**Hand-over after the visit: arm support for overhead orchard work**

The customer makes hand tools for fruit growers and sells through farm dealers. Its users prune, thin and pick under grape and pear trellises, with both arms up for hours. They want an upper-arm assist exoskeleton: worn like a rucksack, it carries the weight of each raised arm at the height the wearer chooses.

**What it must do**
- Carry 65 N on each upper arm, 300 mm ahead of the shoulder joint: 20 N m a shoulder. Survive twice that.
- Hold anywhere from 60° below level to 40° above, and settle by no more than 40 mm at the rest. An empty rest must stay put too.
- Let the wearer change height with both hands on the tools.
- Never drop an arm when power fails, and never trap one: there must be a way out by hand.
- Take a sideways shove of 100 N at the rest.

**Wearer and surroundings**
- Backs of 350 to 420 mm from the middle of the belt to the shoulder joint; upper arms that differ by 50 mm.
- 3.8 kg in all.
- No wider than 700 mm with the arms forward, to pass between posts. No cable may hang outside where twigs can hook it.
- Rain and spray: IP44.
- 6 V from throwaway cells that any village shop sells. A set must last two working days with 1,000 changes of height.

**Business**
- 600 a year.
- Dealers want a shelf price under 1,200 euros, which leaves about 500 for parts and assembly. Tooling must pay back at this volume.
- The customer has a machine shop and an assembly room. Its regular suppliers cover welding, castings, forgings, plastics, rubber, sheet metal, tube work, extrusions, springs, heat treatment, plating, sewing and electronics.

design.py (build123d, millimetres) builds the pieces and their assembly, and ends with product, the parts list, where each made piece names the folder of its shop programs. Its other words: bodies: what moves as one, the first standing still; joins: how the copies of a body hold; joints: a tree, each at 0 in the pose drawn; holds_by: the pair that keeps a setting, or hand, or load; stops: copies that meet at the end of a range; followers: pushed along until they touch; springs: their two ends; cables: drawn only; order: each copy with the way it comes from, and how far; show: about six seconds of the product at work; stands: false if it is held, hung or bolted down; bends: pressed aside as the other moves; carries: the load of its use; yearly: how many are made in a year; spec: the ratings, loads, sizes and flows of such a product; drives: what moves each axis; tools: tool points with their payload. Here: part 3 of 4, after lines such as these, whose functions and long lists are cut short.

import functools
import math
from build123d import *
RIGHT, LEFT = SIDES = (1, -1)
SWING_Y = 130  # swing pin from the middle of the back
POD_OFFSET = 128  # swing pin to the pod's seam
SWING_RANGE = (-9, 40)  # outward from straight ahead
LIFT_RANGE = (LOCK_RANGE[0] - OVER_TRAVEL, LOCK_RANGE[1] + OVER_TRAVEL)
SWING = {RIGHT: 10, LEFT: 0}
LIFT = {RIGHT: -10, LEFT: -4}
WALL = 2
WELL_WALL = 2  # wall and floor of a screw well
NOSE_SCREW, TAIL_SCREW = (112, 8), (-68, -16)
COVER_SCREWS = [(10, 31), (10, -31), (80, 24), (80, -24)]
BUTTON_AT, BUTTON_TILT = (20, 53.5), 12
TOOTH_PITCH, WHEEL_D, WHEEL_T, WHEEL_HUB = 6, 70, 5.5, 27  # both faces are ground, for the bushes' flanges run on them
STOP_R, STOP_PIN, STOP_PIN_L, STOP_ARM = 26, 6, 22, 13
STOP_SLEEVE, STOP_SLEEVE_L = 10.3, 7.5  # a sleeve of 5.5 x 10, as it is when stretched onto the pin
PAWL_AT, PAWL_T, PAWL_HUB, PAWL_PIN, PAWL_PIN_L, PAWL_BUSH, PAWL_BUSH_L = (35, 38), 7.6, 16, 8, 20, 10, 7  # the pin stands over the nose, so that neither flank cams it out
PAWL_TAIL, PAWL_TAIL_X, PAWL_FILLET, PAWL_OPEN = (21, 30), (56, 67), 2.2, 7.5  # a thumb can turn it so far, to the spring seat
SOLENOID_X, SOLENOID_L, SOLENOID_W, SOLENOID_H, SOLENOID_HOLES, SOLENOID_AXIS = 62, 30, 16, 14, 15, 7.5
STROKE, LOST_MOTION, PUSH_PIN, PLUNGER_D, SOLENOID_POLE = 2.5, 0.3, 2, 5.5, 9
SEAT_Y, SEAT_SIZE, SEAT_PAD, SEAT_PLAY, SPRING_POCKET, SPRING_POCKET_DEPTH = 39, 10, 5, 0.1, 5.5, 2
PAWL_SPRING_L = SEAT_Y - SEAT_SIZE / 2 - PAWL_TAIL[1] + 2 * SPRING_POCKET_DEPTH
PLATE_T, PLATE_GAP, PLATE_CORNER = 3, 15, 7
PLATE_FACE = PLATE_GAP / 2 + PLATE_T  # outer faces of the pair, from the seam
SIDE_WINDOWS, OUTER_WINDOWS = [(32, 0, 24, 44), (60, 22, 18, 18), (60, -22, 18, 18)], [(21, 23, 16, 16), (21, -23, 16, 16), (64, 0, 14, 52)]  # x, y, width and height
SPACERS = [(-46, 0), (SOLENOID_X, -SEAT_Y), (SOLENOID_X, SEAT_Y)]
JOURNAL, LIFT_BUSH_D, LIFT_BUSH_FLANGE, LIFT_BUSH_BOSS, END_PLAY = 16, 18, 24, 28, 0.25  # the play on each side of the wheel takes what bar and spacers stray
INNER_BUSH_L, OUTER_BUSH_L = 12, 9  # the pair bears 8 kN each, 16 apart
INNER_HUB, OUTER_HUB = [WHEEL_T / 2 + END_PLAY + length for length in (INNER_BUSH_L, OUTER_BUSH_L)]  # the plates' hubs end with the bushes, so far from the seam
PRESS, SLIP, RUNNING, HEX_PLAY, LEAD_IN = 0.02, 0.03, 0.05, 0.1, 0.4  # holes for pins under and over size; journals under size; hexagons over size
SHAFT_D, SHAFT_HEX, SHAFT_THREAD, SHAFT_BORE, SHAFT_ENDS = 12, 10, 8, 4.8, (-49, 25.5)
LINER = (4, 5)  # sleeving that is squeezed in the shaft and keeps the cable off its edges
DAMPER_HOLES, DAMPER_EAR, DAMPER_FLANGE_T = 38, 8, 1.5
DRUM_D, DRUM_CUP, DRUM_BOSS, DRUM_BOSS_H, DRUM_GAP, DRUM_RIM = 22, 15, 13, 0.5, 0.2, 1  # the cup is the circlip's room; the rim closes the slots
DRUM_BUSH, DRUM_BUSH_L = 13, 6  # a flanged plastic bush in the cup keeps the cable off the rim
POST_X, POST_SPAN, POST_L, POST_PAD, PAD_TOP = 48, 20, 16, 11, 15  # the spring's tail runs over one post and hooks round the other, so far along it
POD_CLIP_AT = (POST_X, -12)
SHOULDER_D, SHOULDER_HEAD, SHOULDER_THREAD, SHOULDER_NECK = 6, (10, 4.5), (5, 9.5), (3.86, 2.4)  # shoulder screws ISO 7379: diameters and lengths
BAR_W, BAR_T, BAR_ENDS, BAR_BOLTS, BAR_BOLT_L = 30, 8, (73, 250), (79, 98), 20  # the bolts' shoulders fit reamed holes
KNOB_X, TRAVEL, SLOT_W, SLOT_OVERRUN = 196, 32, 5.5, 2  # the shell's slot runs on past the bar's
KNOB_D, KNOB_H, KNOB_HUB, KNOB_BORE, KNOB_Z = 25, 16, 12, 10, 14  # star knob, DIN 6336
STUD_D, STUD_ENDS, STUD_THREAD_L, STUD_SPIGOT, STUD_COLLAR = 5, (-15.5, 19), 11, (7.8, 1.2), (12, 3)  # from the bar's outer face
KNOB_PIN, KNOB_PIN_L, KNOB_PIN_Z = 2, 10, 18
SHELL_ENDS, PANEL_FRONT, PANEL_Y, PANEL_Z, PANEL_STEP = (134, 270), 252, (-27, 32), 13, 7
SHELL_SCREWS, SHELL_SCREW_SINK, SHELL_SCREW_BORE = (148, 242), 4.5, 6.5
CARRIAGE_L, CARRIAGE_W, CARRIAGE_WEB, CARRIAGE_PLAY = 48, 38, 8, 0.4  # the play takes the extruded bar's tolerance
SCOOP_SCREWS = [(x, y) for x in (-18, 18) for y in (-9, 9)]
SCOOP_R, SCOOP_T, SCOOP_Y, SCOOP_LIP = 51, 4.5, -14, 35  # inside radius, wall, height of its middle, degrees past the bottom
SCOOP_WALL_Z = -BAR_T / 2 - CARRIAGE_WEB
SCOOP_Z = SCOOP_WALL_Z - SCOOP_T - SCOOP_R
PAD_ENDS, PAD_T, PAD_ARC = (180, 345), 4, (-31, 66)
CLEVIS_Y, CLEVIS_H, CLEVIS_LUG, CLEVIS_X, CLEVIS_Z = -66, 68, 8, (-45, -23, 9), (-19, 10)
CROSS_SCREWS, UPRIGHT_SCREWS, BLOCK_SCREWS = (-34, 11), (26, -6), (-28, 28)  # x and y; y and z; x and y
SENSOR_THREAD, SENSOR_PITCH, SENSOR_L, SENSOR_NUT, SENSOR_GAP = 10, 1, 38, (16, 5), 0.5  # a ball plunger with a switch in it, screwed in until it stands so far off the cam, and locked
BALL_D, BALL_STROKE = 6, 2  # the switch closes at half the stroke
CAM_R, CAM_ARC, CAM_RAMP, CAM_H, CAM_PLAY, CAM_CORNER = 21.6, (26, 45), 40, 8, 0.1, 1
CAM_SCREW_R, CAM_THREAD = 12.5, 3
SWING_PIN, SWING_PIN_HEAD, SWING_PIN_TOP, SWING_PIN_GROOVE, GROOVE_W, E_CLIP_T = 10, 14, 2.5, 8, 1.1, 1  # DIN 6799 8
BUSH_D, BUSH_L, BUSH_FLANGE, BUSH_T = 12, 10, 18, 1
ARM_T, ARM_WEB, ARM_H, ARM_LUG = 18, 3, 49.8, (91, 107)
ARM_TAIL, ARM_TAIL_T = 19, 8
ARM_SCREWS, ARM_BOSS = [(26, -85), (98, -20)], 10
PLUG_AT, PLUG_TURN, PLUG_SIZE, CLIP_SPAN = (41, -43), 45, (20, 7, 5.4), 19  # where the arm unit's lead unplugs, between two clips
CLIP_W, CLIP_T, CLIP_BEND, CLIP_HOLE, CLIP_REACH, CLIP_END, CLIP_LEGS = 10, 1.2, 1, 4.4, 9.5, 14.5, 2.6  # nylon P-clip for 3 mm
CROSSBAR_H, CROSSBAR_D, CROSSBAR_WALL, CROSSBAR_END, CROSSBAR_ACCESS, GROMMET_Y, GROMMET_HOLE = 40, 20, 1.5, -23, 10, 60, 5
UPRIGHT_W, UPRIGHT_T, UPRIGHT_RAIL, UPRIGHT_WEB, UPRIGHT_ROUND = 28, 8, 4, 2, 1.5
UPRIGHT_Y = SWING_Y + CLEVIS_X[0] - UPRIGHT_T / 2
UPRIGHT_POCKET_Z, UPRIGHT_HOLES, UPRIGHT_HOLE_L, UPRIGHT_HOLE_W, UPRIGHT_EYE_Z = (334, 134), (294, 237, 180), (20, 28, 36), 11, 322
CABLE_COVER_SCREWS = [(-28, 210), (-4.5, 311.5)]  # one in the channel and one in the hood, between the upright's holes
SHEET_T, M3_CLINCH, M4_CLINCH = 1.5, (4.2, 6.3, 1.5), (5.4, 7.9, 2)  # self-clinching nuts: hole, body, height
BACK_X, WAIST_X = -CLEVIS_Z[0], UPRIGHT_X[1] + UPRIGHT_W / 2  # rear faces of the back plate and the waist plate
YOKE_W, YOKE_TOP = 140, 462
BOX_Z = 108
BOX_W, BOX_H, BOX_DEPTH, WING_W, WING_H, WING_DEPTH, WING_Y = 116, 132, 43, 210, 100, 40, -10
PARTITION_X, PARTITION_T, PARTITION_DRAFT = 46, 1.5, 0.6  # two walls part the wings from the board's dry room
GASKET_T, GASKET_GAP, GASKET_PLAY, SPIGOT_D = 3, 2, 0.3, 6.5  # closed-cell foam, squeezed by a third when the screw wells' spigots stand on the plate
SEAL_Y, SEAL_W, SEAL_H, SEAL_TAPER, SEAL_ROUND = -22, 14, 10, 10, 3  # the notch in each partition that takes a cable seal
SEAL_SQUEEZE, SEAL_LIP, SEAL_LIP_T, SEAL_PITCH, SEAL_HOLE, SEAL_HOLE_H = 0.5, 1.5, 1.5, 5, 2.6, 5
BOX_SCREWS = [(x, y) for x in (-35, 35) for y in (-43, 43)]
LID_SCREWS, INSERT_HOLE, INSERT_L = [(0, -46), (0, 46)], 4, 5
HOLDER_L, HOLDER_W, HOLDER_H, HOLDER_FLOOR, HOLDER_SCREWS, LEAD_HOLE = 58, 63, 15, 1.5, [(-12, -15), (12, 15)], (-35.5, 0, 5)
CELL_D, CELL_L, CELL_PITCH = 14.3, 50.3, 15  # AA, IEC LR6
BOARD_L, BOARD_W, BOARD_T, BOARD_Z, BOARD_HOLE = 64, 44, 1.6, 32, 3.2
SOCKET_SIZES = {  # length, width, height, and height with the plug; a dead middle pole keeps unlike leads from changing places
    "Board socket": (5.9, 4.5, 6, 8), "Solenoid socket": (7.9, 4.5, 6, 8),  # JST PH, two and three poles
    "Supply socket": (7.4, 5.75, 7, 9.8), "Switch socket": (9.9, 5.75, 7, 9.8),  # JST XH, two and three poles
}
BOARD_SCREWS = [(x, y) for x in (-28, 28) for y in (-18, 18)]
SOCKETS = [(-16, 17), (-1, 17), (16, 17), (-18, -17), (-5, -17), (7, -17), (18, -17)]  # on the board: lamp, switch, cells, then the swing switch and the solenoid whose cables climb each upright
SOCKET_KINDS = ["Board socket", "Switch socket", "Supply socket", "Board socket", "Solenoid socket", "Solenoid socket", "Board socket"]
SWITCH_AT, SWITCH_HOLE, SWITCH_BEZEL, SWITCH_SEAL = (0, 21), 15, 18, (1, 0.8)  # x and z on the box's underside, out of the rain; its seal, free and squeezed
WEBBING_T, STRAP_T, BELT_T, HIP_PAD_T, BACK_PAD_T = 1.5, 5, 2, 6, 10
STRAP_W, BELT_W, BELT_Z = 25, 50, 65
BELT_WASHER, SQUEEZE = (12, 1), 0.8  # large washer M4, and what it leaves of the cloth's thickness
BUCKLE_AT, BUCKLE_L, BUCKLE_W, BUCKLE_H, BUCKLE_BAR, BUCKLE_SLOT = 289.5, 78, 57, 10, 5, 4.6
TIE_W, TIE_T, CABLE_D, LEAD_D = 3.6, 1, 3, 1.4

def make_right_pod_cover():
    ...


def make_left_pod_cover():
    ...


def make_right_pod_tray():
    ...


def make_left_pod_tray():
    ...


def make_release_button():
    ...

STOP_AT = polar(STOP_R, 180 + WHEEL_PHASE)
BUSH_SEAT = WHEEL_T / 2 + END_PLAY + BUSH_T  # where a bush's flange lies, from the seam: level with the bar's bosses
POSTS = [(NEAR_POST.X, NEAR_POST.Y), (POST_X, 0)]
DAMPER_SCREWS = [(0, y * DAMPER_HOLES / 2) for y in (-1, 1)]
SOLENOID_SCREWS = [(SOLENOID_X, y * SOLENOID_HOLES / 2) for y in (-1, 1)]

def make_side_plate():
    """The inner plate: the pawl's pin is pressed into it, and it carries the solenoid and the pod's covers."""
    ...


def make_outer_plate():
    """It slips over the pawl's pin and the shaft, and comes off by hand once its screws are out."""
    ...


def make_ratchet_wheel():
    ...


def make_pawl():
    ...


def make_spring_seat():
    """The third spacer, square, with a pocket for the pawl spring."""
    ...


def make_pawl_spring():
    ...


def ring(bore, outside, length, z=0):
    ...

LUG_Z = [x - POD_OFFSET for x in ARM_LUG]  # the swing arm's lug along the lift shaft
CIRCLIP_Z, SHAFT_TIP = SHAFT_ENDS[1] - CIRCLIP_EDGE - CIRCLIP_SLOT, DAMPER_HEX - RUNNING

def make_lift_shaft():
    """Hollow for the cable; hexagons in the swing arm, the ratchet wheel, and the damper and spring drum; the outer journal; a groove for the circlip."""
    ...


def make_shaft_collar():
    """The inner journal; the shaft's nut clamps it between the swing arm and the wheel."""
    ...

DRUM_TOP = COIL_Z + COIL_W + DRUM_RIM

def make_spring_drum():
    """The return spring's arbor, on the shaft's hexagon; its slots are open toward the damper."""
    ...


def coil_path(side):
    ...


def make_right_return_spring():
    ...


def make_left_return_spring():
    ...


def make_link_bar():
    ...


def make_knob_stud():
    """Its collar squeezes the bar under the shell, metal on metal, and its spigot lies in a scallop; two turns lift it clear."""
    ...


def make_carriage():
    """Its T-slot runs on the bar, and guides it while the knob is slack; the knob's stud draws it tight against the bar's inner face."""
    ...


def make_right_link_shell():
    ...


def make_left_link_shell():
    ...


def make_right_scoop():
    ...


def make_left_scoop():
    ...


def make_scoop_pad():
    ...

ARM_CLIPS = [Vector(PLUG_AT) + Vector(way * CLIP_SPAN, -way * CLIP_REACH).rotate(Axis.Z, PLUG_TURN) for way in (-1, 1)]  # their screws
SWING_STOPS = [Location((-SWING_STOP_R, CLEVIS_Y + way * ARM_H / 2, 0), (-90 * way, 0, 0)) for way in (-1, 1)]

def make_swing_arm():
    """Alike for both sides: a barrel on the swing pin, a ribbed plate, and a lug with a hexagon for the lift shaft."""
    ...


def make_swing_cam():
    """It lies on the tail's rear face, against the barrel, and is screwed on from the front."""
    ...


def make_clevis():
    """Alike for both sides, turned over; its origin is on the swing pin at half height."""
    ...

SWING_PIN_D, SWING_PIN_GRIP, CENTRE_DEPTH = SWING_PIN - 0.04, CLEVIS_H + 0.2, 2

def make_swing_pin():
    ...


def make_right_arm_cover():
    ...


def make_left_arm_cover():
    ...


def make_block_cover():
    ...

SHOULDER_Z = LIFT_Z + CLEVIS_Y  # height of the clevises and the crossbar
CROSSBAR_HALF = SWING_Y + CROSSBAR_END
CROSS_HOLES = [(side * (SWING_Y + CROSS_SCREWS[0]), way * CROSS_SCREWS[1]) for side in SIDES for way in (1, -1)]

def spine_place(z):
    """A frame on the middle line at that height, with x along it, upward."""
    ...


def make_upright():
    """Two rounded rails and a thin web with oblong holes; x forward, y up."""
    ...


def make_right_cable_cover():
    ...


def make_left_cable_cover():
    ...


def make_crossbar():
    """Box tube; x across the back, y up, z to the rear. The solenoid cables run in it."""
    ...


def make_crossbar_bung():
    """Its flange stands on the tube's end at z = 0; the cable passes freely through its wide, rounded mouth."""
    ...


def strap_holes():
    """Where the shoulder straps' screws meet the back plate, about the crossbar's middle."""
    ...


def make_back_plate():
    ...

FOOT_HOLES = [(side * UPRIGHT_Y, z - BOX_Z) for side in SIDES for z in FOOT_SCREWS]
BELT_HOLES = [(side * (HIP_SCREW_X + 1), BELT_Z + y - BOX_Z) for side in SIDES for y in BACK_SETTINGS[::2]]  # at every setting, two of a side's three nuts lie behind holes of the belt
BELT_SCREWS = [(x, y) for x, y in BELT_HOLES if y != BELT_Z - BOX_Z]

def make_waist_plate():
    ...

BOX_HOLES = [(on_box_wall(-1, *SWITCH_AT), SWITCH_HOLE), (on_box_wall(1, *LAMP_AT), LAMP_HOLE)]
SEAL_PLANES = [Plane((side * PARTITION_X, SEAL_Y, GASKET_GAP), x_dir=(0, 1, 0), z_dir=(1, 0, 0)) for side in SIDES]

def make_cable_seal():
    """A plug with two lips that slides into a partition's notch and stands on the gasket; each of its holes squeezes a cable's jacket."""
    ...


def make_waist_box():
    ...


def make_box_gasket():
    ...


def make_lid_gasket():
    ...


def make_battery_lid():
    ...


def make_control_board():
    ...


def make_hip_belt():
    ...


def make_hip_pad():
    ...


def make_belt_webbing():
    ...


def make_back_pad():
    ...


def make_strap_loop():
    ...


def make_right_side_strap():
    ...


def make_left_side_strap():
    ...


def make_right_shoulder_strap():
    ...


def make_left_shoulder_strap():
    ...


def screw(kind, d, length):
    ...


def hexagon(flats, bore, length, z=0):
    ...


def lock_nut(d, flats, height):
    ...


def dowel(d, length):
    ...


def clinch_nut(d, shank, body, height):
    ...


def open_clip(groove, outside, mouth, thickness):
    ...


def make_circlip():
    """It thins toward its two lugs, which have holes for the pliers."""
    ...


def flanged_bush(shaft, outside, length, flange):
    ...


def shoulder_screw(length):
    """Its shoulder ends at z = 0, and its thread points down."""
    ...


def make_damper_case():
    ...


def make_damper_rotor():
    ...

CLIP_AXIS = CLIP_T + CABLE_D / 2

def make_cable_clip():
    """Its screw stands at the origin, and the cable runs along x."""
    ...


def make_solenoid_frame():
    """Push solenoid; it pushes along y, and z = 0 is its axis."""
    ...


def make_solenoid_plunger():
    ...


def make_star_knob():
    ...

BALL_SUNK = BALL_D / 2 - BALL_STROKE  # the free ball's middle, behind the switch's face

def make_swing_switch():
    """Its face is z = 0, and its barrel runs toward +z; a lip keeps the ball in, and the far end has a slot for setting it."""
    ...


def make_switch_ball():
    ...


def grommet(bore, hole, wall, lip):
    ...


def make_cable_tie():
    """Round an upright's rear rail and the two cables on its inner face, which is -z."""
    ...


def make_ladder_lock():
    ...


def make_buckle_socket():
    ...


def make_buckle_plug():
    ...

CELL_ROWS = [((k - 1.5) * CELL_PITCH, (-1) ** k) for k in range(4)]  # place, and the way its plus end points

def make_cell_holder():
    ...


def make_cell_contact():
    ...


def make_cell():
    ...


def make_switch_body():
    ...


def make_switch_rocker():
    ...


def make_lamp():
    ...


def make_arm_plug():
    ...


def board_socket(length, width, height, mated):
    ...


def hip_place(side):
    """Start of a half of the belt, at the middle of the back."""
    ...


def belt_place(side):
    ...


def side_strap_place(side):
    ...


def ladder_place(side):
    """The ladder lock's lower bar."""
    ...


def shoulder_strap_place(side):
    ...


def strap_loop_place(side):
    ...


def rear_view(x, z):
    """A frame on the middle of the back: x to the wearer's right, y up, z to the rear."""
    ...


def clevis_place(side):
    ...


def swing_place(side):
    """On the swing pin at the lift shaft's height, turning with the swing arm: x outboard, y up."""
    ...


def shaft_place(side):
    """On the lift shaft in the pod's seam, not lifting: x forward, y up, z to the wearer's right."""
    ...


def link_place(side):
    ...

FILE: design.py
def on_link(side, x, y, z, way=1, frame=link_place):
    """A place z outboard of the seam, whose own z points outboard, or inboard for way = -1."""
    return frame(side) * Pos(x, y, side * z) * Rot(90 - 90 * side * way, 0, 0)


def on_shaft(side, z, way=1, at=(0, 0)):
    return on_link(side, *at, z, way, shaft_place)


def upright_place(side):
    return Pos(0, -side * UPRIGHT_Y, 0) * Rot(90, 0, 0)


def cable_cover_place(side):
    """On an upright's inner face: x to the rear, y up, z to the wearer's left."""
    return upright_place(side) * Pos(0, 0, -side * UPRIGHT_T / 2) * Rot(0, 180, 0)


BOX_PLACE = rear_view(WAIST_X, BOX_Z)
BOARD_PLACE = BOX_PLACE * Pos(0, 0, BOARD_Z) * Rot(0, 180, 0)
HOLDER_PLACE = BOX_PLACE * Pos(0, 0, BOX_DEPTH)
FLIP = Rot(180, 0, 0)
BACK_PLACE = rear_view(BACK_X, SHOULDER_Z)
CROSSBAR_PLACE = rear_view(0, SHOULDER_Z) * Pos(0, 0, CLEVIS_Z[1] + CROSSBAR_D / 2)
BUCKLE_PLACE = Plane((BUCKLE_AT, 0, BELT_Z), x_dir=(0, 1, 0), z_dir=(1, 0, 0)).location
SWITCH_PLACE, LAMP_PLACE = BOX_PLACE * BOX_HOLES[0][0] * Pos(0, 0, SWITCH_SEAL[1]), BOX_PLACE * BOX_HOLES[1][0] * Pos(0, 0, -WALL - 1)
TIE_Z = UPRIGHT_HOLES[::2]


def on_swing(side, x, y, z):
    """A place on the swing arm, z to the rear."""
    return on_link(side, x, y, z, frame=swing_place)


def socket_places(kind):
    return [BOARD_PLACE * Pos(x, y, BOARD_T) for (x, y), name in zip(SOCKETS, SOCKET_KINDS) if name == kind]


def plug_place(side):
    return on_swing(side, *PLUG_AT, ARM_T / 2) * Rot(0, 0, side * PLUG_TURN)


def clip_places(side):
    """The cable clips' screws: two on the swing arm, and one in the pod."""
    toward = lambda angle: Rot(0, 0, 90 + side * angle)
    return [*[on_swing(side, p.X, p.Y, ARM_T / 2) * toward(PLUG_TURN + 90 * way) for p, way in zip(ARM_CLIPS, (-1, 1))], on_link(side, *POD_CLIP_AT, PAD_TOP) * toward(-90)]


def solenoid_place(side):
    return link_place(side) * Pos(SOLENOID_X, 0, 0) * Rot(0, 90 - 90 * side, 0)


def scoop_pad_place(side):
    middle = Plane((sum(PAD_ENDS) / 2, SCOOP_Y, side * SCOOP_Z), x_dir=(0, 0, side), z_dir=(0, 1, 0)).location
    return link_place(side) * middle * Rot(0, -PAD_ARC[0], 0) * Pos(0, 0, PAD_T / 2 - SCOOP_R)


def on_upright(side, z):
    """On an upright's middle line: x along it, up on the right and down on the left, y to the rear, z outboard."""
    return upright_place(side) * spine_place(z) * Rot(0, 90 - 90 * side, 0)


def on_inner_face(side, y, z):
    """On an upright's inner face beside the clevis, z inboard."""
    return clevis_place(side) * Location((CLEVIS_X[0] - UPRIGHT_T, y, z), (0, -90, 0))


def swing_switch_place(side):
    """On the switch's face, z inboard."""
    return clevis_place(side) * Location((-CAM_R - SENSOR_GAP, 0, 0), (0, -90, 0))

def cam_place(side):
    return swing_place(side) * Plane((0, CLEVIS_Y, 0), x_dir=(-1, 0, 0), z_dir=(0, side, 0)).location


def in_holder(x, y, way):
    """On a cell's axis, z along the cell."""
    return HOLDER_PLACE * Location((x, y, HOLDER_FLOOR + CELL_D / 2), (0, 90 * way, 0))


if __name__ == "__main__":
    clip, button, block_cover, upright, clevis, swing_arm = make_cable_clip(), make_release_button(), make_block_cover(), make_upright(), make_clevis(), make_swing_arm()
    m4_button, tapping, m4_nut, belt_washer = screw("ISO7380", 4, 10), screw("TAPPING", 2.9, 9.5), clinch_nut(4, *M4_CLINCH), ring(4.3, *BELT_WASHER)
    bush, lift_bushes = flanged_bush(SWING_PIN, BUSH_D, BUSH_L, BUSH_FLANGE), [flanged_bush(JOURNAL, LIFT_BUSH_D, length, LIFT_BUSH_FLANGE) for length in (INNER_BUSH_L, OUTER_BUSH_L)]
    both = [(side, way) for side in SIDES for way in (-1, 1)]  # inner, then outer
    belt_face, strap_face = -SHEET_T - BELT_T * SQUEEZE, STRAP_T * SQUEEZE
    assembly = Compound(children=[
        BOX_PLACE * make_waist_plate(),  # Waist plate-1
        BACK_PLACE * make_back_plate(),  # Back plate-1
        CROSSBAR_PLACE * make_crossbar(),  # Crossbar-1
        *[upright_place(side) * upright for side in SIDES],  # Upright
        *[clevis_place(side) * clevis for side in SIDES],  # Clevis
        *[clevis_place(side) * block_cover for side in SIDES],  # Block cover
        *[BOX_PLACE * Pos(x, y, -SHEET_T) * FLIP * screw("ISO7380", 4, 12) for x, y in FOOT_HOLES],  # Foot screw
        *[on_inner_face(side, way * UPRIGHT_SCREWS[0], UPRIGHT_SCREWS[1]) * screw("ISO4762", 5, 20) for side, way in both],  # Upright screw
        *[CROSSBAR_PLACE * Pos(x, y, CROSSBAR_WALL - CROSSBAR_D / 2) * screw("ISO7380", 5, 10) for x, y in CROSS_HOLES],  # Crossbar screw
        *[BACK_PLACE * Pos(x, y, -SHEET_T) * FLIP * screw("ISO7380", 5, 10) for x, y in CROSS_HOLES],  # Back plate screw
        *[clevis_place(side) * Pos(BLOCK_SCREWS[0], way * BLOCK_SCREWS[1], CLEVIS_Z[1] + WELL_WALL) * m4_button for side, way in both],  # Block screw
        *[swing_switch_place(side) * make_swing_switch() for side in SIDES],  # Swing switch
        *[swing_switch_place(side) * Pos(0, 0, BALL_SUNK) * make_switch_ball() for side in SIDES],  # Switch ball
        *[on_inner_face(side, 0, 0) * hexagon(SENSOR_NUT[0], SENSOR_THREAD, SENSOR_NUT[1]) for side in SIDES],  # Switch nut
        *[CROSSBAR_PLACE * Location((side * GROMMET_Y, -CROSSBAR_H / 2, 0), (90, 0, 0)) * grommet(CABLE_D, GROMMET_HOLE, CROSSBAR_WALL, 1.5) for side in SIDES],  # Crossbar grommet
        *[CROSSBAR_PLACE * Location((side * CROSSBAR_HALF, 0, 0), (0, 90 * side, 0)) * make_crossbar_bung() for side in SIDES],  # Crossbar bung
        *[on_upright(side, z) * make_cable_tie() for side in SIDES for z in TIE_Z],  # Cable tie
        cable_cover_place(RIGHT) * make_right_cable_cover(),  # Right cable cover-1
        cable_cover_place(LEFT) * make_left_cable_cover(),  # Left cable cover-1
        *[cable_cover_place(side) * Pos(x, y, -side * (UPRIGHT_T + UPRIGHT_WEB) / 2) * Rot(90 + 90 * side, 0, 0) * tapping for side in SIDES for x, y in CABLE_COVER_SCREWS],  # Cable cover screw
        *[Pos(0, -side * SWING_Y, SHOULDER_Z + CLEVIS_H / 2) * make_swing_pin() for side in SIDES],  # Swing pin
        *[Pos(0, -side * SWING_Y, SHOULDER_Z + CLEVIS_H / 2 - SWING_PIN_GRIP - E_CLIP_T - 0.05) * Rot(0, 0, 90 * side) * open_clip(SWING_PIN_GROOVE, 16, 7, E_CLIP_T) for side in SIDES],  # Swing pin clip
        *[swing_place(side) * swing_arm for side in SIDES],  # Swing arm
        *[swing_place(side) * place * screw("ISO4762", 4, 8) for side in SIDES for place in SWING_STOPS],  # Swing stop screw
        *[swing_place(side) * Location((0, CLEVIS_Y + way * ARM_H / 2, 0), (-90 * way, 0, 0)) * bush for side, way in both],  # Swing bush
        *[cam_place(side) * make_swing_cam() for side in SIDES],  # Swing cam
        *[on_link(side, -CAM_SCREW_R, CLEVIS_Y, -ARM_TAIL_T / 2, -1, swing_place) * screw("ISO7045", CAM_THREAD, 16) for side in SIDES],  # Cam screw
        *[plug_place(side) * make_arm_plug() for side in SIDES],  # Arm plug
        *[place * clip for side in SIDES for place in clip_places(side)],  # Cable clip
        *[place * Pos(0, 0, CLIP_LEGS) * m4_button for side in SIDES for place in clip_places(side)],  # Clip screw
        swing_place(RIGHT) * make_right_arm_cover(),  # Right arm cover-1
        swing_place(LEFT) * make_left_arm_cover(),  # Left arm cover-1
        *[on_swing(side, x, y, ARM_T / 2 + WELL_WALL) * m4_button for side in SIDES for x, y in ARM_SCREWS],  # Arm cover screw
        *[on_shaft(side, 0) * make_lift_shaft() for side in SIDES],  # Lift shaft
        *[on_shaft(side, SHAFT_ENDS[0] - 1) * ring(*LINER, SHAFT_ENDS[1] - SHAFT_ENDS[0] + 2) for side in SIDES],  # Shaft liner
        *[on_shaft(side, LUG_Z[0], -1) * ring(8.4, 16, 1.6) for side in SIDES],  # Shaft washer
        *[on_shaft(side, LUG_Z[0] - 1.6, -1) * lock_nut(SHAFT_THREAD, 13, 9.2) for side in SIDES],  # Shaft nut
        *[on_shaft(side, LUG_Z[1]) * make_shaft_collar() for side in SIDES],  # Shaft collar
        *[shaft_place(side) * make_ratchet_wheel() for side in SIDES],  # Ratchet wheel
        *[on_shaft(side, -STOP_PIN_L / 2, at=(STOP_AT.X, STOP_AT.Y)) * dowel(STOP_PIN, STOP_PIN_L) for side in SIDES],  # Stop pin
        *[on_shaft(side, way * WHEEL_T / 2, way, (STOP_AT.X, STOP_AT.Y)) * ring(STOP_PIN, STOP_SLEEVE, STOP_SLEEVE_L) for side, way in both],  # Stop sleeve
        *[on_link(side, 0, 0, -BUSH_SEAT) * lift_bushes[0] for side in SIDES],  # Lift bush
        *[on_link(side, 0, 0, BUSH_SEAT, -1) * lift_bushes[1] for side in SIDES],  # Outer lift bush
        *[on_link(side, 0, 0, -PLATE_FACE) * make_side_plate() for side in SIDES],  # Side plate
        *[on_link(side, 0, 0, PLATE_FACE, -1) * make_outer_plate() for side in SIDES],  # Outer plate
        *[on_link(side, 0, 0, OUTER_HUB) * make_damper_case() for side in SIDES],  # Damper case
        *[on_shaft(side, OUTER_HUB) * make_damper_rotor() for side in SIDES],  # Damper rotor
        *[on_link(side, x, y, OUTER_HUB + DAMPER_FLANGE_T) * screw("ISO7045", 3, 6) for side in SIDES for x, y in DAMPER_SCREWS],  # Damper screw
        *[on_shaft(side, 0) * make_spring_drum() for side in SIDES],  # Spring drum
        *[on_shaft(side, CIRCLIP_Z) * Rot(0, 0, 90) * make_circlip() for side in SIDES],  # Drum circlip
        *[on_shaft(side, DRUM_TOP) * flanged_bush(DRUM_BUSH, DRUM_CUP, DRUM_BUSH_L, DRUM_D) for side in SIDES],  # Drum bush
        *[on_link(side, x, y, -PLATE_GAP / 2) * hexagon(7, 4, PLATE_GAP) for side in SIDES for x, y in SPACERS[:2]],  # Spacer
        *[link_place(side) * Pos(*SPACERS[2]) * make_spring_seat() for side in SIDES],  # Spring seat
        *[on_link(side, x, y, way * PLATE_FACE, way) * m4_button for side, way in both for x, y in SPACERS],  # Spacer screw
        *[on_link(side, *PAWL_AT, -PAWL_PIN_L / 2) * dowel(PAWL_PIN, PAWL_PIN_L) for side in SIDES],  # Pawl pin
        *[on_link(side, x, y, PAD_TOP) * shoulder_screw(POST_L) for side in SIDES for x, y in POSTS],  # Spring post
        *[link_place(side) * Pos(*PAWL_AT) * make_pawl() for side in SIDES],  # Pawl
        *[link_place(side) * Pos(*PAWL_AT) * ring(PAWL_PIN + RUNNING, PAWL_BUSH, PAWL_BUSH_L, -PAWL_BUSH_L / 2) for side in SIDES],  # Pawl bush
        *[link_place(side) * Location((SOLENOID_X, PAWL_TAIL[1] - SPRING_POCKET_DEPTH, 0), (-90, 0, 0)) * make_pawl_spring() for side in SIDES],  # Pawl spring
        *[solenoid_place(side) * make_solenoid_frame() for side in SIDES],  # Solenoid frame
        *[solenoid_place(side) * make_solenoid_plunger() for side in SIDES],  # Solenoid plunger
        *[on_link(side, x, y, -PLATE_FACE, -1) * screw("ISO7045", 3, 5) for side in SIDES for x, y in SOLENOID_SCREWS],  # Solenoid screw
        link_place(RIGHT) * make_right_return_spring(),  # Right return spring-1
        link_place(LEFT) * make_left_return_spring(),  # Left return spring-1
        *[on_link(side, 0, 0, 0) * make_link_bar() for side in SIDES],  # Link bar
        *[on_link(side, x, 0, BAR_BOLT_L - PLATE_FACE, -1) * shoulder_screw(BAR_BOLT_L) for side in SIDES for x in BAR_BOLTS],  # Bar bolt
        *[on_link(side, x, 0, PLATE_FACE) * ring(5.3, 10, 1) for side in SIDES for x in BAR_BOLTS],  # Bar washer
        *[on_link(side, x, 0, PLATE_FACE + 1) * lock_nut(5, 8, 6.2) for side in SIDES for x in BAR_BOLTS],  # Bar nut
        link_place(RIGHT) * make_right_pod_tray(),  # Right pod tray-1
        link_place(LEFT) * make_left_pod_tray(),  # Left pod tray-1
        link_place(RIGHT) * make_right_pod_cover(),  # Right pod cover-1
        link_place(LEFT) * make_left_pod_cover(),  # Left pod cover-1
        *[on_link(side, x, y, -PLATE_FACE - WELL_WALL, -1) * screw("ISO7045", 3, 5) for side in SIDES for x, y in COVER_SCREWS],  # Tray screw
        *[on_link(side, *NOSE_SCREW, BAR_T / 2 + WELL_WALL) * screw("ISO7045", 3, 8) for side in SIDES],  # Nose screw
        *[on_link(side, *TAIL_SCREW, WELL_WALL) * tapping for side in SIDES],  # Tail screw
        *[link_place(side) * Location((*BUTTON_AT, 0), (0, 0, BUTTON_TILT)) * Rot(-90, 0, 0) * button for side in SIDES],  # Release button
        link_place(RIGHT) * make_right_link_shell(),  # Right link shell-1
        link_place(LEFT) * make_left_link_shell(),  # Left link shell-1
        *[on_link(side, x, 0, SHELL_SCREW_SINK - BAR_T / 2, -1) * tapping for side in SIDES for x in SHELL_SCREWS],  # Shell screw
        *[on_link(side, KNOB_X, 0, -BAR_T / 2) * make_carriage() for side in SIDES],  # Carriage
        link_place(RIGHT) * make_right_scoop(),  # Right scoop-1
        link_place(LEFT) * make_left_scoop(),  # Left scoop-1
        *[on_link(side, KNOB_X + x, y, SCOOP_WALL_Z - SCOOP_T, -1) * screw("ISO10642", 4, 12) for side in SIDES for x, y in SCOOP_SCREWS],  # Scoop screw
        *[scoop_pad_place(side) * make_scoop_pad() for side in SIDES],  # Scoop pad
        *[on_link(side, KNOB_X, 0, BAR_T / 2) * make_knob_stud() for side in SIDES],  # Knob stud
        *[on_link(side, KNOB_X, 0, KNOB_Z) * make_star_knob() for side in SIDES],  # Knob
        *[on_link(side, KNOB_X, 0, KNOB_PIN_Z) * Rot(90, 0, 0) * ring(1.2, KNOB_PIN, KNOB_PIN_L, -KNOB_PIN_L / 2) for side in SIDES],  # Knob pin
        BOX_PLACE * make_waist_box(),  # Waist box-1
        *[BOX_PLACE * Pos(x, y, -SHEET_T) * FLIP * clinch_nut(3, *M3_CLINCH) for x, y in BOX_SCREWS],  # Box nut
        *[BOX_PLACE * Pos(x, y, GASKET_GAP + WELL_WALL) * screw("ISO7045", 3, 8) for x, y in BOX_SCREWS],  # Box screw
        BOX_PLACE * make_box_gasket(),  # Box gasket-1
        *[BOX_PLACE * plane.location * make_cable_seal() for plane in SEAL_PLANES],  # Cable seal
        HOLDER_PLACE * Pos(*LEAD_HOLE[:2]) * grommet(CABLE_D, LEAD_HOLE[2], WALL, 1.5),  # Lead grommet-1
        BOARD_PLACE * make_control_board(),  # Control board-1
        *[BOARD_PLACE * Pos(x, y, BOARD_T) * tapping for x, y in BOARD_SCREWS],  # Board screw
        *[place * board_socket(*SOCKET_SIZES["Board socket"]) for place in socket_places("Board socket")],  # Board socket
        *[place * board_socket(*SOCKET_SIZES["Solenoid socket"]) for place in socket_places("Solenoid socket")],  # Solenoid socket
        *[place * board_socket(*SOCKET_SIZES["Supply socket"]) for place in socket_places("Supply socket")],  # Supply socket
        *[place * board_socket(*SOCKET_SIZES["Switch socket"]) for place in socket_places("Switch socket")],  # Switch socket
        SWITCH_PLACE * make_switch_body(),  # Main switch-1
        SWITCH_PLACE * make_switch_rocker(),  # Switch rocker-1
        SWITCH_PLACE * ring(SWITCH_HOLE - 0.3, SWITCH_BEZEL, SWITCH_SEAL[0], -SWITCH_SEAL[0]),  # Switch seal-1
        LAMP_PLACE * make_lamp(),  # Lamp-1
        HOLDER_PLACE * make_cell_holder(),  # Cell holder-1
        *[in_holder(end * (HOLDER_L / 2 - 1.5), y, -end) * make_cell_contact() for y, _ in CELL_ROWS for end in (-1, 1)],  # Cell contact
        *[HOLDER_PLACE * Pos(x, y, HOLDER_FLOOR) * tapping for x, y in HOLDER_SCREWS],  # Holder screw
        *[in_holder(-way * CELL_L / 2, y, way) * make_cell() for y, way in CELL_ROWS],  # Cell
        HOLDER_PLACE * make_lid_gasket(),  # Lid gasket-1
        HOLDER_PLACE * make_battery_lid(),  # Battery lid-1
        *[HOLDER_PLACE * Pos(x, y, 0) * ring(3, INSERT_HOLE, INSERT_L, -INSERT_L) for x, y in LID_SCREWS],  # Lid insert
        *[HOLDER_PLACE * Pos(x, y, WELL_WALL) * screw("ISO7045", 3, 6) for x, y in LID_SCREWS],  # Lid screw
        *[hip_place(side) * make_hip_belt() for side in SIDES],  # Hip belt
        *[hip_place(side) * Pos(0, 0, (BELT_T + HIP_PAD_T) / 2) * make_hip_pad() for side in SIDES],  # Hip pad
        *[BOX_PLACE * Pos(x, y, 0) * m4_nut for x, y in BELT_HOLES],  # Belt nut
        *[BOX_PLACE * Pos(x, y, belt_face) * FLIP * belt_washer for x, y in BELT_SCREWS],  # Belt washer
        *[BOX_PLACE * Pos(x, y, belt_face - BELT_WASHER[1]) * FLIP * screw("ISO7380", 4, 8) for x, y in BELT_SCREWS],  # Belt screw
        *[belt_place(side) * make_belt_webbing() for side in SIDES],  # Belt webbing
        BUCKLE_PLACE * make_buckle_plug(),  # Buckle plug-1
        BUCKLE_PLACE * make_buckle_socket(),  # Buckle socket-1
        Plane((BACK_X + SHEET_T + BACK_PAD_T / 2, 0, YOKE_TOP), x_dir=(0, 0, -1), z_dir=(1, 0, 0)).location * make_back_pad(),  # Back pad-1
        side_strap_place(RIGHT) * make_right_side_strap(),  # Right side strap-1
        side_strap_place(LEFT) * make_left_side_strap(),  # Left side strap-1
        *[ladder_place(side) * make_ladder_lock() for side in SIDES],  # Ladder lock
        *[strap_loop_place(side) * make_strap_loop() for side in SIDES],  # Strap loop
        shoulder_strap_place(RIGHT) * make_right_shoulder_strap(),  # Right shoulder strap-1
        shoulder_strap_place(LEFT) * make_left_shoulder_strap(),  # Left shoulder strap-1
        *[BACK_PLACE * Pos(x, y, -SHEET_T) * FLIP * m4_nut for x, y in strap_holes()],  # Strap nut
        *[BACK_PLACE * Pos(x, y, strap_face) * belt_washer for x, y in strap_holes()],  # Strap washer
        *[BACK_PLACE * Pos(x, y, strap_face + BELT_WASHER[1]) * m4_button for x, y in strap_holes()],  # Strap screw
    ])


# ---------------------------------------------------------------- Product

HAND = {RIGHT: "right", LEFT: "left"}
FORWARD, BACKWARD, ABOVE, BELOW = [1, 0, 0], [-1, 0, 0], [0, 0, 1], [0, 0, -1]


def at(place, *point):
    return [round(v, 2) for v in (place * Pos(*point)).position]


def along(place, *way):
    return [round(v, 4) for v in (place * Pos(*way)).position - place.position]


def copies(name, count, first=1):
    return [f"{name}-{k}" for k in range(first, first + count)]


def of(side, name, count=1):
    """One side's copies of a piece: the right side has the first numbers."""
    return copies(name, count, 1 if side == RIGHT else 1 + count)


def one(side, name):
    return of(side, name)[0]


def own(side, name):
    """The copy of a handed piece."""
    return f"{HAND[side].title()} {name}-1"


def put(what, way, travel):
    return {"put": [what] if isinstance(what, str) else what, "from": way, "travel": travel}


def made(material, finish, *names, **more):
    return {name: {"folder": name.lower().replace(" ", "_"), "material": material, "finish": finish, **more} for name in names}


def both_hands(*names):
    return [f"{hand.title()} {name}" for name in names for hand in HAND.values()]


def standard(name, finish, *names):
    return {piece: {"bought": name, "finish": finish} for piece in names}


def unit(name, material, finish, grams, **more):
    return {"bought": name, "material": material, "finish": finish, "grams": grams, **more}


def thread(male, d, pitch, start, end, x=0, y=0):
    return {"male": male, "d": d, "pitch": pitch, "from": [x, y, start], "to": [x, y, end]}


def arm_bodies(side):
    hand, clips, clip_screws = HAND[side], of(side, "Cable clip", 3), of(side, "Clip screw", 3)
    listed = lambda *counts: [copy for name, count in counts for copy in of(side, name, count)]
    return {
        f"{hand} swing arm": [own(side, "arm cover"), *clips[:2], *clip_screws[:2],
                              *listed(("Swing arm", 1), ("Swing bush", 2), ("Swing stop screw", 2), ("Swing cam", 1), ("Cam screw", 1), ("Arm plug", 1), ("Arm cover screw", 2), ("Lift shaft", 1), ("Shaft liner", 1), ("Shaft washer", 1), ("Shaft nut", 1), ("Shaft collar", 1),
                                      ("Ratchet wheel", 1), ("Stop pin", 1), ("Stop sleeve", 2), ("Damper rotor", 1), ("Spring drum", 1), ("Drum circlip", 1), ("Drum bush", 1))],
        f"{hand} link": [*[own(side, name) for name in ("pod tray", "pod cover", "link shell", "return spring")], clips[2], clip_screws[2],
                         *listed(("Side plate", 1), ("Outer plate", 1), ("Lift bush", 1), ("Outer lift bush", 1), ("Spacer", 2), ("Spring seat", 1), ("Spacer screw", 6), ("Pawl pin", 1), ("Spring post", 2), ("Pawl spring", 1), ("Solenoid frame", 1), ("Solenoid screw", 2),
                                 ("Damper case", 1), ("Damper screw", 2), ("Link bar", 1), ("Bar bolt", 2), ("Bar washer", 2), ("Bar nut", 2), ("Tray screw", 4), ("Nose screw", 1), ("Tail screw", 1), ("Release button", 1), ("Shell screw", 2))],
        f"{hand} pawl": listed(("Pawl", 1), ("Pawl bush", 1)),
        f"{hand} plunger": of(side, "Solenoid plunger"),
        f"{hand} ball": of(side, "Switch ball"),
        f"{hand} scoop": [own(side, "scoop"), *listed(("Carriage", 1), ("Scoop screw", 4), ("Scoop pad", 1))],
        f"{hand} knob": listed(("Knob", 1), ("Knob stud", 1), ("Knob pin", 1)),
    }


STUD_PITCH = 0.8
KNOB_FREE, KNOB_OUT = 2 * 360, round((PANEL_Z - WALL - BAR_T / 2 - STUD_COLLAR[1]) / STUD_PITCH * 360)  # clear of the scallops; against the shell, which keeps it captive


def arm_joints(side):
    hand, link, switch = HAND[side], link_place(side), swing_switch_place(side)
    joint = lambda name, kind, on, moves, point, axis, span, **more: {"name": f"{hand} {name}", "type": kind, "on": on if on == "frame" else f"{hand} {on}", "moves": f"{hand} {moves}", "at": point, "axis": axis, "range": span, **more}
    return [
        joint("swing", "hinge", "frame", "swing arm", [0, -side * SWING_Y, SHOULDER_Z], [0, 0, -side], [a - SWING[side] for a in SWING_RANGE], holds_by="hand"),
        joint("switch", "slide", "frame", "ball", at(switch, 0, 0, 0), along(switch, 0, 0, 1), [0, BALL_STROKE]),
        # The pawl holds a rest both ways, loaded or empty. Only while the pawl is out does the return spring make the rest follow the arm, against the damper.
        joint("lift", "hinge", "swing arm", "link", at(link, 0, 0, 0), along(link, 0, 0, 1), [a - LIFT[side] for a in LIFT_RANGE], after={f"{hand} solenoid": STROKE}, holds_by=[one(side, "Pawl"), one(side, "Ratchet wheel")]),
        joint("solenoid", "slide", "link", "plunger", at(link, SOLENOID_X, 0, 0), along(link, 0, 1, 0), [0, STROKE]),
        joint("pawl", "hinge", "link", "pawl", at(link, *PAWL_AT, 0), along(link, 0, 0, 1), [0, PAWL_OPEN]),
        joint("length", "slide", "link", "scoop", at(link, KNOB_X, 0, -side * BAR_T / 2), along(link, 1, 0, 0), [-TRAVEL, TRAVEL], after={f"{hand} knob": KNOB_FREE}, holds_by=[one(side, "Carriage"), one(side, "Link bar")]),
        joint("knob", "screw", "scoop", "knob", at(link, KNOB_X, 0, side * PANEL_Z), along(link, 0, 0, side), [0, KNOB_OUT], pitch=STUD_PITCH),
    ]


def arm_stops(side):
    hand = HAND[side]
    ends = [("solenoid", 0, "Solenoid plunger", "Solenoid frame"), ("solenoid", STROKE, "Solenoid plunger", "Solenoid frame"), ("pawl", PAWL_OPEN, "Pawl", "Spring seat"),
            ("length", -TRAVEL, "Knob stud", "Link bar"), ("length", TRAVEL, "Knob stud", "Link bar"), ("knob", 0, "Knob stud", "Link bar"), ("switch", 0, "Switch ball", "Swing switch"), ("switch", BALL_STROKE, "Switch ball", "Swing switch")]
    return [*[{"joint": f"{hand} {joint}", "at": value, "between": [one(side, a), one(side, b)]} for joint, value, a, b in ends],
            {"joint": f"{hand} knob", "at": KNOB_OUT, "between": [one(side, "Knob stud"), own(side, "link shell")]},
            *[{"joint": f"{hand} swing", "at": a - SWING[side], "between": [of(side, "Swing stop screw", 2)[0], one(side, "Clevis")]} for a in SWING_RANGE],
            *[{"joint": f"{hand} lift", "at": a - LIFT[side], "between": [of(side, "Stop sleeve", 2)[0], one(side, "Side plate")]} for a in LIFT_RANGE]]


def arm_joins(side):
    plates, arm, hip = [one(side, "Side plate"), one(side, "Outer plate")], one(side, "Swing arm"), one(side, "Hip belt")
    return [
        *[[bush, plate, "press"] for bush, plate in zip((one(side, "Lift bush"), one(side, "Outer lift bush")), plates)],
        [one(side, "Pawl pin"), plates[0], "press"],
        [one(side, "Pawl bush"), one(side, "Pawl"), "press"],
        [one(side, "Stop pin"), one(side, "Ratchet wheel"), "press"],
        *[[sleeve, one(side, "Stop pin"), "press"] for sleeve in of(side, "Stop sleeve", 2)],  # stretched by 9% onto the pin
        *[[bush, arm, "press"] for bush in of(side, "Swing bush", 2)],
        *[[one(side, "Knob pin"), one(side, name), "press"] for name in ("Knob", "Knob stud")],
        [one(side, "Drum circlip"), one(side, "Lift shaft"), "snap"],
        [one(side, "Drum bush"), one(side, "Spring drum"), "press"],
        [one(side, "Cable seal"), "Waist box-1", "press"],
        [one(side, "Arm plug"), arm, "glue"],
        [one(side, "Swing pin clip"), one(side, "Swing pin"), "snap"],
        [one(side, "Crossbar grommet"), "Crossbar-1", "snap"],
        [one(side, "Crossbar bung"), "Crossbar-1", "press"],
        *[[tie, one(side, "Upright"), "tie"] for tie in of(side, "Cable tie", 2)],
        [one(side, "Scoop pad"), own(side, "scoop"), "glue"],
        [one(side, "Hip pad"), hip, "glue"],  # hook-and-loop tape, so that it peels off for washing
        [one(side, "Belt webbing"), hip, "sew"],
        [own(side, "side strap"), hip, "sew"],
        [one(side, "Strap loop"), own(side, "shoulder strap"), "sew"],
        [own(side, "side strap"), one(side, "Ladder lock"), "tie"],  # threaded round its bars and held by their bite
        [one(side, "Shaft liner"), one(side, "Lift shaft"), "press"],  # drawn in stretched, and swells against the bore
    ]


def arm_springs(side):
    hand, link = HAND[side], link_place(side)
    path = coil_path(side)
    tip, end = [(p.X, p.Y, side * p.Z) for p in (path @ 0, path @ 1)]
    foot = PAWL_TAIL[1] - SPRING_POCKET_DEPTH
    return [{"copy": one(side, "Pawl spring"), "from": [f"{hand} pawl", at(link, SOLENOID_X, foot, 0)], "to": [f"{hand} link", at(link, SOLENOID_X, foot + PAWL_SPRING_L, 0)]},
            {"copy": own(side, "return spring"), "from": [f"{hand} swing arm", at(link, *tip)], "to": [f"{hand} link", at(link, *end)]}]


def cable(d, finish, *stations):
    """Each station is a body, a frame, the hand that turns its z, a point and the cable's direction there."""
    return {"d": d, "finish": finish, "through": [[body, at(place, x, y, hand * z), along(place, *Vector(u, v, hand * w).normalized())] for body, place, hand, (x, y, z), (u, v, w) in stations]}


def on_frame(place, point, way):
    return "frame", place, 1, point, way

def from_socket(number, aside=0):
    x, y = SOCKETS[number]
    return on_frame(BOARD_PLACE, (x + aside, y, BOARD_T + SOCKET_SIZES[SOCKET_KINDS[number]][-1]), (0, 0, 1))


def climb(side, socket, way, rear):
    """From a socket through the partition's seal, down a drip loop in the wing, and up the upright's inner face."""
    face, y = -UPRIGHT_T / 2 - CABLE_D / 2 - 0.1, SEAL_Y + way * SEAL_PITCH / 2
    in_box = lambda x, y, z, u, v, w: on_frame(BOX_PLACE, (side * x, y, z), (side * u, v, w))
    depth, top = GASKET_GAP + SEAL_HOLE_H, UPRIGHT_W / 2 + rear
    return [from_socket(socket), *[in_box(PARTITION_X + end * 3, y, depth, 1, 0, 0) for end in (-1, 1)],
            in_box(62, y - 3, depth + 2, 1, 0, 0.3), in_box(UPRIGHT_Y + face, y + 10, top - 5, 0, 1, 0.5), in_box(UPRIGHT_Y + face, 20, top, 0, 1, 0),
            *[("frame", upright_place(side) * spine_place(z), side, (0, rear, face), (1, 0, 0)) for z in (BOX_Z + 42, *UPRIGHT_HOLES[::-1])]]


def arm_cables(side):
    """A swing switch's cable, and a solenoid's in two lengths that meet at the arm's plug.
    The solenoid's climbs the far upright, where ties and a grommet hold it, and lies loose from there through the crossbar to the arm's first clip.
    That length is 238, and stands in a bow in the tube, which takes up the 14 mm that the swing gives and takes, with no bend under a radius of 20. At the lift, it twists in the shaft between two clips."""
    hand, swing, link, clevis = HAND[side], swing_place(side), link_place(side), clevis_place(side)
    sensor, solenoid = (3, 5) if side == RIGHT else (6, 4)
    arm, pod = f"{hand} swing arm", f"{hand} link"
    by_plug = lambda *runs: [(arm, plug_place(side), 1, (run, 0, CLIP_AXIS), (1, 0, 0)) for run in runs]
    in_pod = lambda point, way: (pod, link, side, point, way)
    in_tube = lambda x, y, z, u, v: on_frame(CROSSBAR_PLACE, (side * x, y, z), (side * u, v, 0))
    grip, plug, clip_y, over = CLIP_SPAN + CLIP_W / 2, PLUG_SIZE[0] / 2, POD_CLIP_AT[1] - CLIP_REACH, DRUM_TOP + BUSH_T + CABLE_D / 2 + 1
    tail = -CAM_R - SENSOR_GAP - SENSOR_L
    return [
        cable(CABLE_D, "black rubber", *climb(-side, solenoid, -1, 11.2), in_tube(-GROMMET_Y, -CROSSBAR_H / 2 - 8, 0, 0, 1), in_tube(-GROMMET_Y, -CROSSBAR_H / 2 + 3, 0, 0, 1),
              in_tube(9 - GROMMET_Y, 4, 0.5, 1, 1.1), in_tube(-16, 16.5, 2.2 * side, 1, 0), in_tube(45, 3, -4.5, 1, -0.35), in_tube(CROSSBAR_HALF, -11.5, -4.3, 1, 0), *by_plug(-grip, -plug)),
        cable(CABLE_D, "black rubber", *by_plug(plug, grip), (arm, swing, side, (63, -12, 7), (0.1, 1, -0.5)),
              (arm, swing, side, (POD_OFFSET + SHAFT_ENDS[0] - 1, 0, 0), (1, 0, 0)), (arm, swing, side, (POD_OFFSET + CIRCLIP_Z, 0, 0), (1, 0, 0)),
              in_pod((2.6, -1.6, over - 3), (1, -0.6, 1.15)), in_pod((9, -5.5, over), (1, -0.6, 0)), in_pod((19, -12, over), (1, -0.65, 0)), *[in_pod((POD_CLIP_AT[0] + end * CLIP_W / 2, clip_y, PAD_TOP + CLIP_AXIS), (1, 0, 0)) for end in (-1, 1)],
              in_pod((62.5, clip_y + 2.7, 14.3), (1, 0.75, -0.95)), in_pod((OUTER_WINDOWS[-1][0] + 1, clip_y + 9, SOLENOID_H - SOLENOID_AXIS), (-0.2, 0.8, -1))),
        cable(CABLE_D, "black rubber", *climb(side, sensor, 1, 7.7),
              on_frame(clevis, (tail - 16, -side * 16, 0), (0, side, 0)), on_frame(clevis, (tail, 0, 0), (1, 0, 0))),
    ]


def box_leads():
    """Red and black to the lamp, the main switch and the cells."""
    leads = []
    for way, finish in ((-1, "red pvc"), (1, "black pvc")):
        hole = (LEAD_HOLE[0], way * LEAD_D / 2)
        leads += [cable(LEAD_D, finish, from_socket(0, way), on_frame(LAMP_PLACE, (-way * 1.25, 0, -4), (0, 0, 1))),
                  cable(LEAD_D, finish, from_socket(1, way), on_frame(BOX_PLACE, (-way, 2, 10), (0, -1, 0)), on_frame(BOX_PLACE, (-way, -24, 12 - way), (0, -1, 0.2)), on_frame(SWITCH_PLACE, (0, -way * 3.5, -19), (0, 0, 1))),
                  cable(LEAD_D, finish, from_socket(2, way), on_frame(BOX_PLACE, (-27, 8 + way * 2, 12), (-1, -0.6, 0)), on_frame(BOX_PLACE, (*hole, 28), (0, 0, 1)), on_frame(BOX_PLACE, (*hole, BOX_DEPTH + 2), (0, 0, 1)),
                        on_frame(HOLDER_PLACE, (LEAD_HOLE[0] - 2, way * 12, 10), (0, way, 0)), on_frame(HOLDER_PLACE, (-HOLDER_L / 2, way * 1.5 * CELL_PITCH, HOLDER_FLOOR + CELL_D / 2), (1, 0, 0)))]
    return leads


def arm_unit_order(side):
    """The lock is stacked on its inner plate, greased, and closed with the outer; covers, shell and scoop follow."""
    hand, link = HAND[side], link_place(side)
    out, inward, above = along(link, 0, 0, side), along(link, 0, 0, -side), along(link, 0, 1, 0)
    bushes, screws, sleeves = [one(side, "Lift bush"), one(side, "Outer lift bush")], of(side, "Spacer screw", 6), of(side, "Stop sleeve", 2)
    return {"group": f"{hand} arm unit", "steps": [
        {"put": of(side, "Side plate")}, put(bushes[0], out, 15), put(of(side, "Pawl pin"), out, 12), put(of(side, "Spacer", 2), out, 10), put(screws[:2], inward, 14),
        put([one(side, "Solenoid frame"), one(side, "Solenoid plunger")], out, 20), put(of(side, "Solenoid screw", 2), inward, 10),
        {"group": f"{hand} wheel", "steps": [{"put": of(side, "Lift shaft")}, put(of(side, "Shaft liner"), out, 80), put(of(side, "Ratchet wheel"), inward, 60), put(of(side, "Stop pin"), out, 20), put(sleeves[0], inward, 10), put(sleeves[1], out, 20)]},
        put(f"@{hand} wheel", out, 90), put(of(side, "Shaft collar"), inward, 50),
        {"group": f"{hand} pawl", "steps": [{"put": of(side, "Pawl")}, put(of(side, "Pawl bush"), out, 10)]}, put(f"@{hand} pawl", out, 25),
        put(of(side, "Pawl spring"), above, 20), put(of(side, "Spring seat"), above, 20), put(screws[2], inward, 14), put(of(side, "Link bar"), out, 20),  # the seat squeezes the spring as it slides in along its pad
        {"group": f"{hand} outer plate", "steps": [{"put": of(side, "Outer plate")}, put(bushes[1], inward, 15)]}, put(f"@{hand} outer plate", out, 35),
        put(of(side, "Bar bolt", 2), inward, 35), put(screws[3:], out, 14), put(of(side, "Bar washer", 2), out, 12), put(of(side, "Bar nut", 2), out, 15),
        put([one(side, "Damper case"), one(side, "Damper rotor")], out, 15), put(of(side, "Damper screw", 2), out, 20),
        # The return spring goes on slack, on its drum. With the link at its top stop, the tail is then drawn half a turn round with 30 N, and the posts are screwed in beside it.
        # Each unit is tried: level and unlocked, the scoop must push up with 1.3 to 2.3 N at the rest point; if not, the tang goes into another slot or the drum onto other flats.
        {"group": f"{hand} drum", "steps": [{"put": of(side, "Spring drum")}, put(own(side, "return spring"), inward, 15)]}, put(f"@{hand} drum", out, 15), put(of(side, "Drum circlip"), out, 10), put(of(side, "Drum bush"), out, 10), put(of(side, "Spring post", 2), out, 30),
        put(of(side, "Cable clip", 3)[2], out, 25), put(of(side, "Clip screw", 3)[2], out, 25),
        put(own(side, "pod tray"), inward, 55), put(of(side, "Tray screw", 4), inward, 15),
        put(of(side, "Release button"), out, 25), put(own(side, "pod cover"), out, 40), put([one(side, "Nose screw"), one(side, "Tail screw")], out, 40),
        put(of(side, "Carriage"), along(link, 1, 0, 0), 90), put(of(side, "Knob stud"), out, 25), put(own(side, "link shell"), out, 80), put(of(side, "Shell screw", 2), inward, 20), put(of(side, "Knob"), out, 15), put(of(side, "Knob pin"), above, 20),
        put(own(side, "scoop"), inward, 70), put(of(side, "Scoop screw", 4), inward, 14), put(of(side, "Scoop pad"), above, 80),
    ]}


def shoulder_order(side):
    hand, swing, stops = HAND[side], swing_place(side), of(side, "Swing stop screw", 2)
    out, inward, rear, bushes = along(swing, 1, 0, 0), along(swing, -1, 0, 0), along(swing, 0, 0, side), of(side, "Swing bush", 2)
    return [
        {"group": f"{hand} swing", "steps": [{"put": of(side, "Swing arm")}, put(bushes[0], BELOW, 12), put(bushes[1], ABOVE, 12), put(of(side, "Swing cam"), rear, 8), put(of(side, "Cam screw"), along(swing, 0, 0, -side), 18), put(of(side, "Arm plug"), rear, 8)]},
        put(f"@{hand} swing", out, 45), put(of(side, "Swing pin"), ABOVE, 85), put(of(side, "Swing pin clip"), [0, -side, 0], 20), put(stops[0], BELOW, 22), put(stops[1], ABOVE, 22),
        arm_unit_order(side), put(f"@{hand} arm unit", out, 160), put(of(side, "Shaft washer"), inward, 14), put(of(side, "Shaft nut"), inward, 14),
        put(of(side, "Cable clip", 3)[:2], rear, 10), put(of(side, "Clip screw", 3)[:2], rear, 15), put(own(side, "arm cover"), rear, 50), put(of(side, "Arm cover screw", 2), rear, 35), put(of(side, "Block cover"), BACKWARD, 80), put(of(side, "Block screw", 2), BACKWARD, 55),
    ]


def frame_order():
    return [
        {"put": ["Waist plate-1"]}, put(copies("Box nut", 4), FORWARD, 5), put(copies("Belt nut", len(BELT_HOLES)), BACKWARD, 5), put(copies("Upright", 2), BACKWARD, 20), put(copies("Foot screw", 4), FORWARD, 15),
        *[step for side in SIDES for step in (put(of(side, "Clevis"), [0, -side, 0], 20), put(of(side, "Upright screw", 2), [0, side, 0], 25),
                                                 put([one(side, "Swing switch"), one(side, "Switch ball")], [0, side, 0], 40), put(of(side, "Switch nut"), [0, side, 0], 10))],
        {"group": "crossbar", "steps": [{"put": ["Crossbar-1"]}, put(copies("Crossbar grommet", 2), BELOW, 10), *[put(of(side, "Crossbar bung"), [0, -side, 0], 10) for side in SIDES]]}, put("@crossbar", BACKWARD, 20), put(copies("Crossbar screw", 4), BACKWARD, 35),
        {"group": "back plate", "steps": [{"put": ["Back plate-1"]}, put(copies("Strap nut", 4), FORWARD, 5)]}, put("@back plate", FORWARD, 60), put(copies("Back plate screw", 4), FORWARD, 15),
    ]


SOCKET_COPIES = [name for kind in SOCKET_SIZES for name in copies(kind, SOCKET_KINDS.count(kind))]


def box_order():
    return [
        {"put": copies("Cable tie", 4), "in_place": "tied"},
        *[step for side in SIDES for step in (put(own(side, "cable cover"), [0, side, 0], 40), put(of(side, "Cable cover screw", 2), [0, -side, 0], 20))],
        {"group": "waist box", "steps": [
            {"put": ["Waist box-1"]}, put(copies("Lid insert", 2), BACKWARD, 8), put("Lead grommet-1", BACKWARD, 8), put("Lid gasket-1", BACKWARD, 8), put(copies("Cable seal", 2), FORWARD, 15),
            put(["Main switch-1", "Switch rocker-1", "Switch seal-1"], along(SWITCH_PLACE, 0, 0, 1), 25), put("Lamp-1", along(LAMP_PLACE, 0, 0, -1), 10),
            {"group": "board", "steps": [{"put": ["Control board-1"]}, put(SOCKET_COPIES, FORWARD, 5)]}, put("@board", FORWARD, 40), put(copies("Board screw", 4), FORWARD, 45),
            put(["Cell holder-1", *copies("Cell contact", 8)], BACKWARD, 10), put(copies("Holder screw", 2), BACKWARD, 25)]},
        put("Box gasket-1", BACKWARD, 40), put("@waist box", BACKWARD, 60), put(copies("Box screw", 4), BACKWARD, 50), put(copies("Cell", 4), BACKWARD, 20), put("Battery lid-1", BACKWARD, 25), put(copies("Lid screw", 2), BACKWARD, 25),
    ]


def harness_order():
    threaded = lambda *what: {"put": list(what), "in_place": "threaded"}
    return [
        put(copies("Hip belt", 2), FORWARD, 40), put(copies("Belt washer", 4), FORWARD, 5), put(copies("Belt screw", 4), FORWARD, 15),
        put(copies("Hip pad", 2), BELOW, 140), put("Back pad-1", FORWARD, 30),
        threaded(*[own(side, "shoulder strap") for side in SIDES]), put(copies("Strap washer", 4), BACKWARD, 5), put(copies("Strap screw", 4), BACKWARD, 15),  # these straps are only laid over the yoke
        *[put(of(side, "Ladder lock"), along(ladder_place(side), 0, 0, 1), 10) for side in SIDES], threaded(*copies("Strap loop", 2)), threaded(*[own(side, "side strap") for side in SIDES]),
        put(["Buckle plug-1", "Buckle socket-1"], FORWARD, 20), threaded(*copies("Belt webbing", 2)),
    ]


def each_side(entries):
    return [entry for side in SIDES for entry in entries(side)]


def both_arms(seconds, **values):
    zero = {"swing": SWING, "lift": LIFT}
    return {"move": {f"{HAND[side]} {name}": value - zero.get(name, {}).get(side, 0) for side in SIDES for name, value in values.items()}, "seconds": seconds}


SOLENOID, DAMPER = "push solenoid 3.6 ohm (4.2 V, 5 W), frame 30 x 16 x 14, stroke 2.5, without spring", "rotary viscous damper 30 x 8, flange with holes 38 apart, hexagon bore 8, 0.6 N m at 20 rpm"
SWING_SWITCH = "spring ball plunger with switch, M10 x 1 x 38, ball 6, stroke 2, 26 to 44 N, normally open, closes at 1, IP67, 20 mA"
BUCKLE = "quick-release belt buckle for 50 mm webbing, adjusts at both ends"
SHOULDER_SCREW_THREAD = thread(True, SHOULDER_THREAD[0], 0.8, -SHOULDER_NECK[1], -SHOULDER_THREAD[1])
HOLDER, SWITCH = "battery holder 4 x AA, 58 x 63 x 15, leads, 6 V", "sealed on-off rocker switch for a round 15 mm hole, with panel seal, IP65, 3 A"
REST_X, REST_LOAD = 300, 65  # where the upper arm bears, and with how many newtons

product = {
    "name": "Arm-support exoskeleton vest with locking shoulders",
    "yearly": 600,
    "pieces": {
        **made("ASA", "white plastic", *both_hands("pod cover", "pod tray", "link shell", "arm cover", "cable cover"), "Block cover", "Waist box", "Battery lid"),
        **made("PA6-GF30", "white plastic", *both_hands("scoop")),
        **made("rubber EPDM", "black rubber", "Release button", "Crossbar bung", "Cable seal"),
        **made("aluminium 6061-T6", "black anodise", "Upright", "Clevis", "Swing arm", "Link bar", "Crossbar", "Shaft collar"),
        **made("aluminium 6061-T6", "aluminium", "Side plate", "Outer plate", "Spring seat", "Spring drum"),
        **made("aluminium 5052-H32", "black anodise", "Back plate", "Waist plate"),
        **made("alloy steel 42CrMo4", "zinc steel", "Ratchet wheel", "Pawl"),  # the teeth are smeared with waterproof grease
        **made("alloy steel 42CrMo4", "nickel", "Lift shaft"),
        **made("stainless steel 303", "stainless steel", "Swing pin"),
        **made("stainless steel 303", "stainless steel", "Knob stud", threads=[thread(True, STUD_D, STUD_PITCH, STUD_ENDS[0] + STUD_THREAD_L, STUD_ENDS[0])]),
        **made("aluminium 6061-T6", "black anodise", "Carriage", threads=[thread(False, STUD_D, STUD_PITCH, 0, -CARRIAGE_WEB)]),
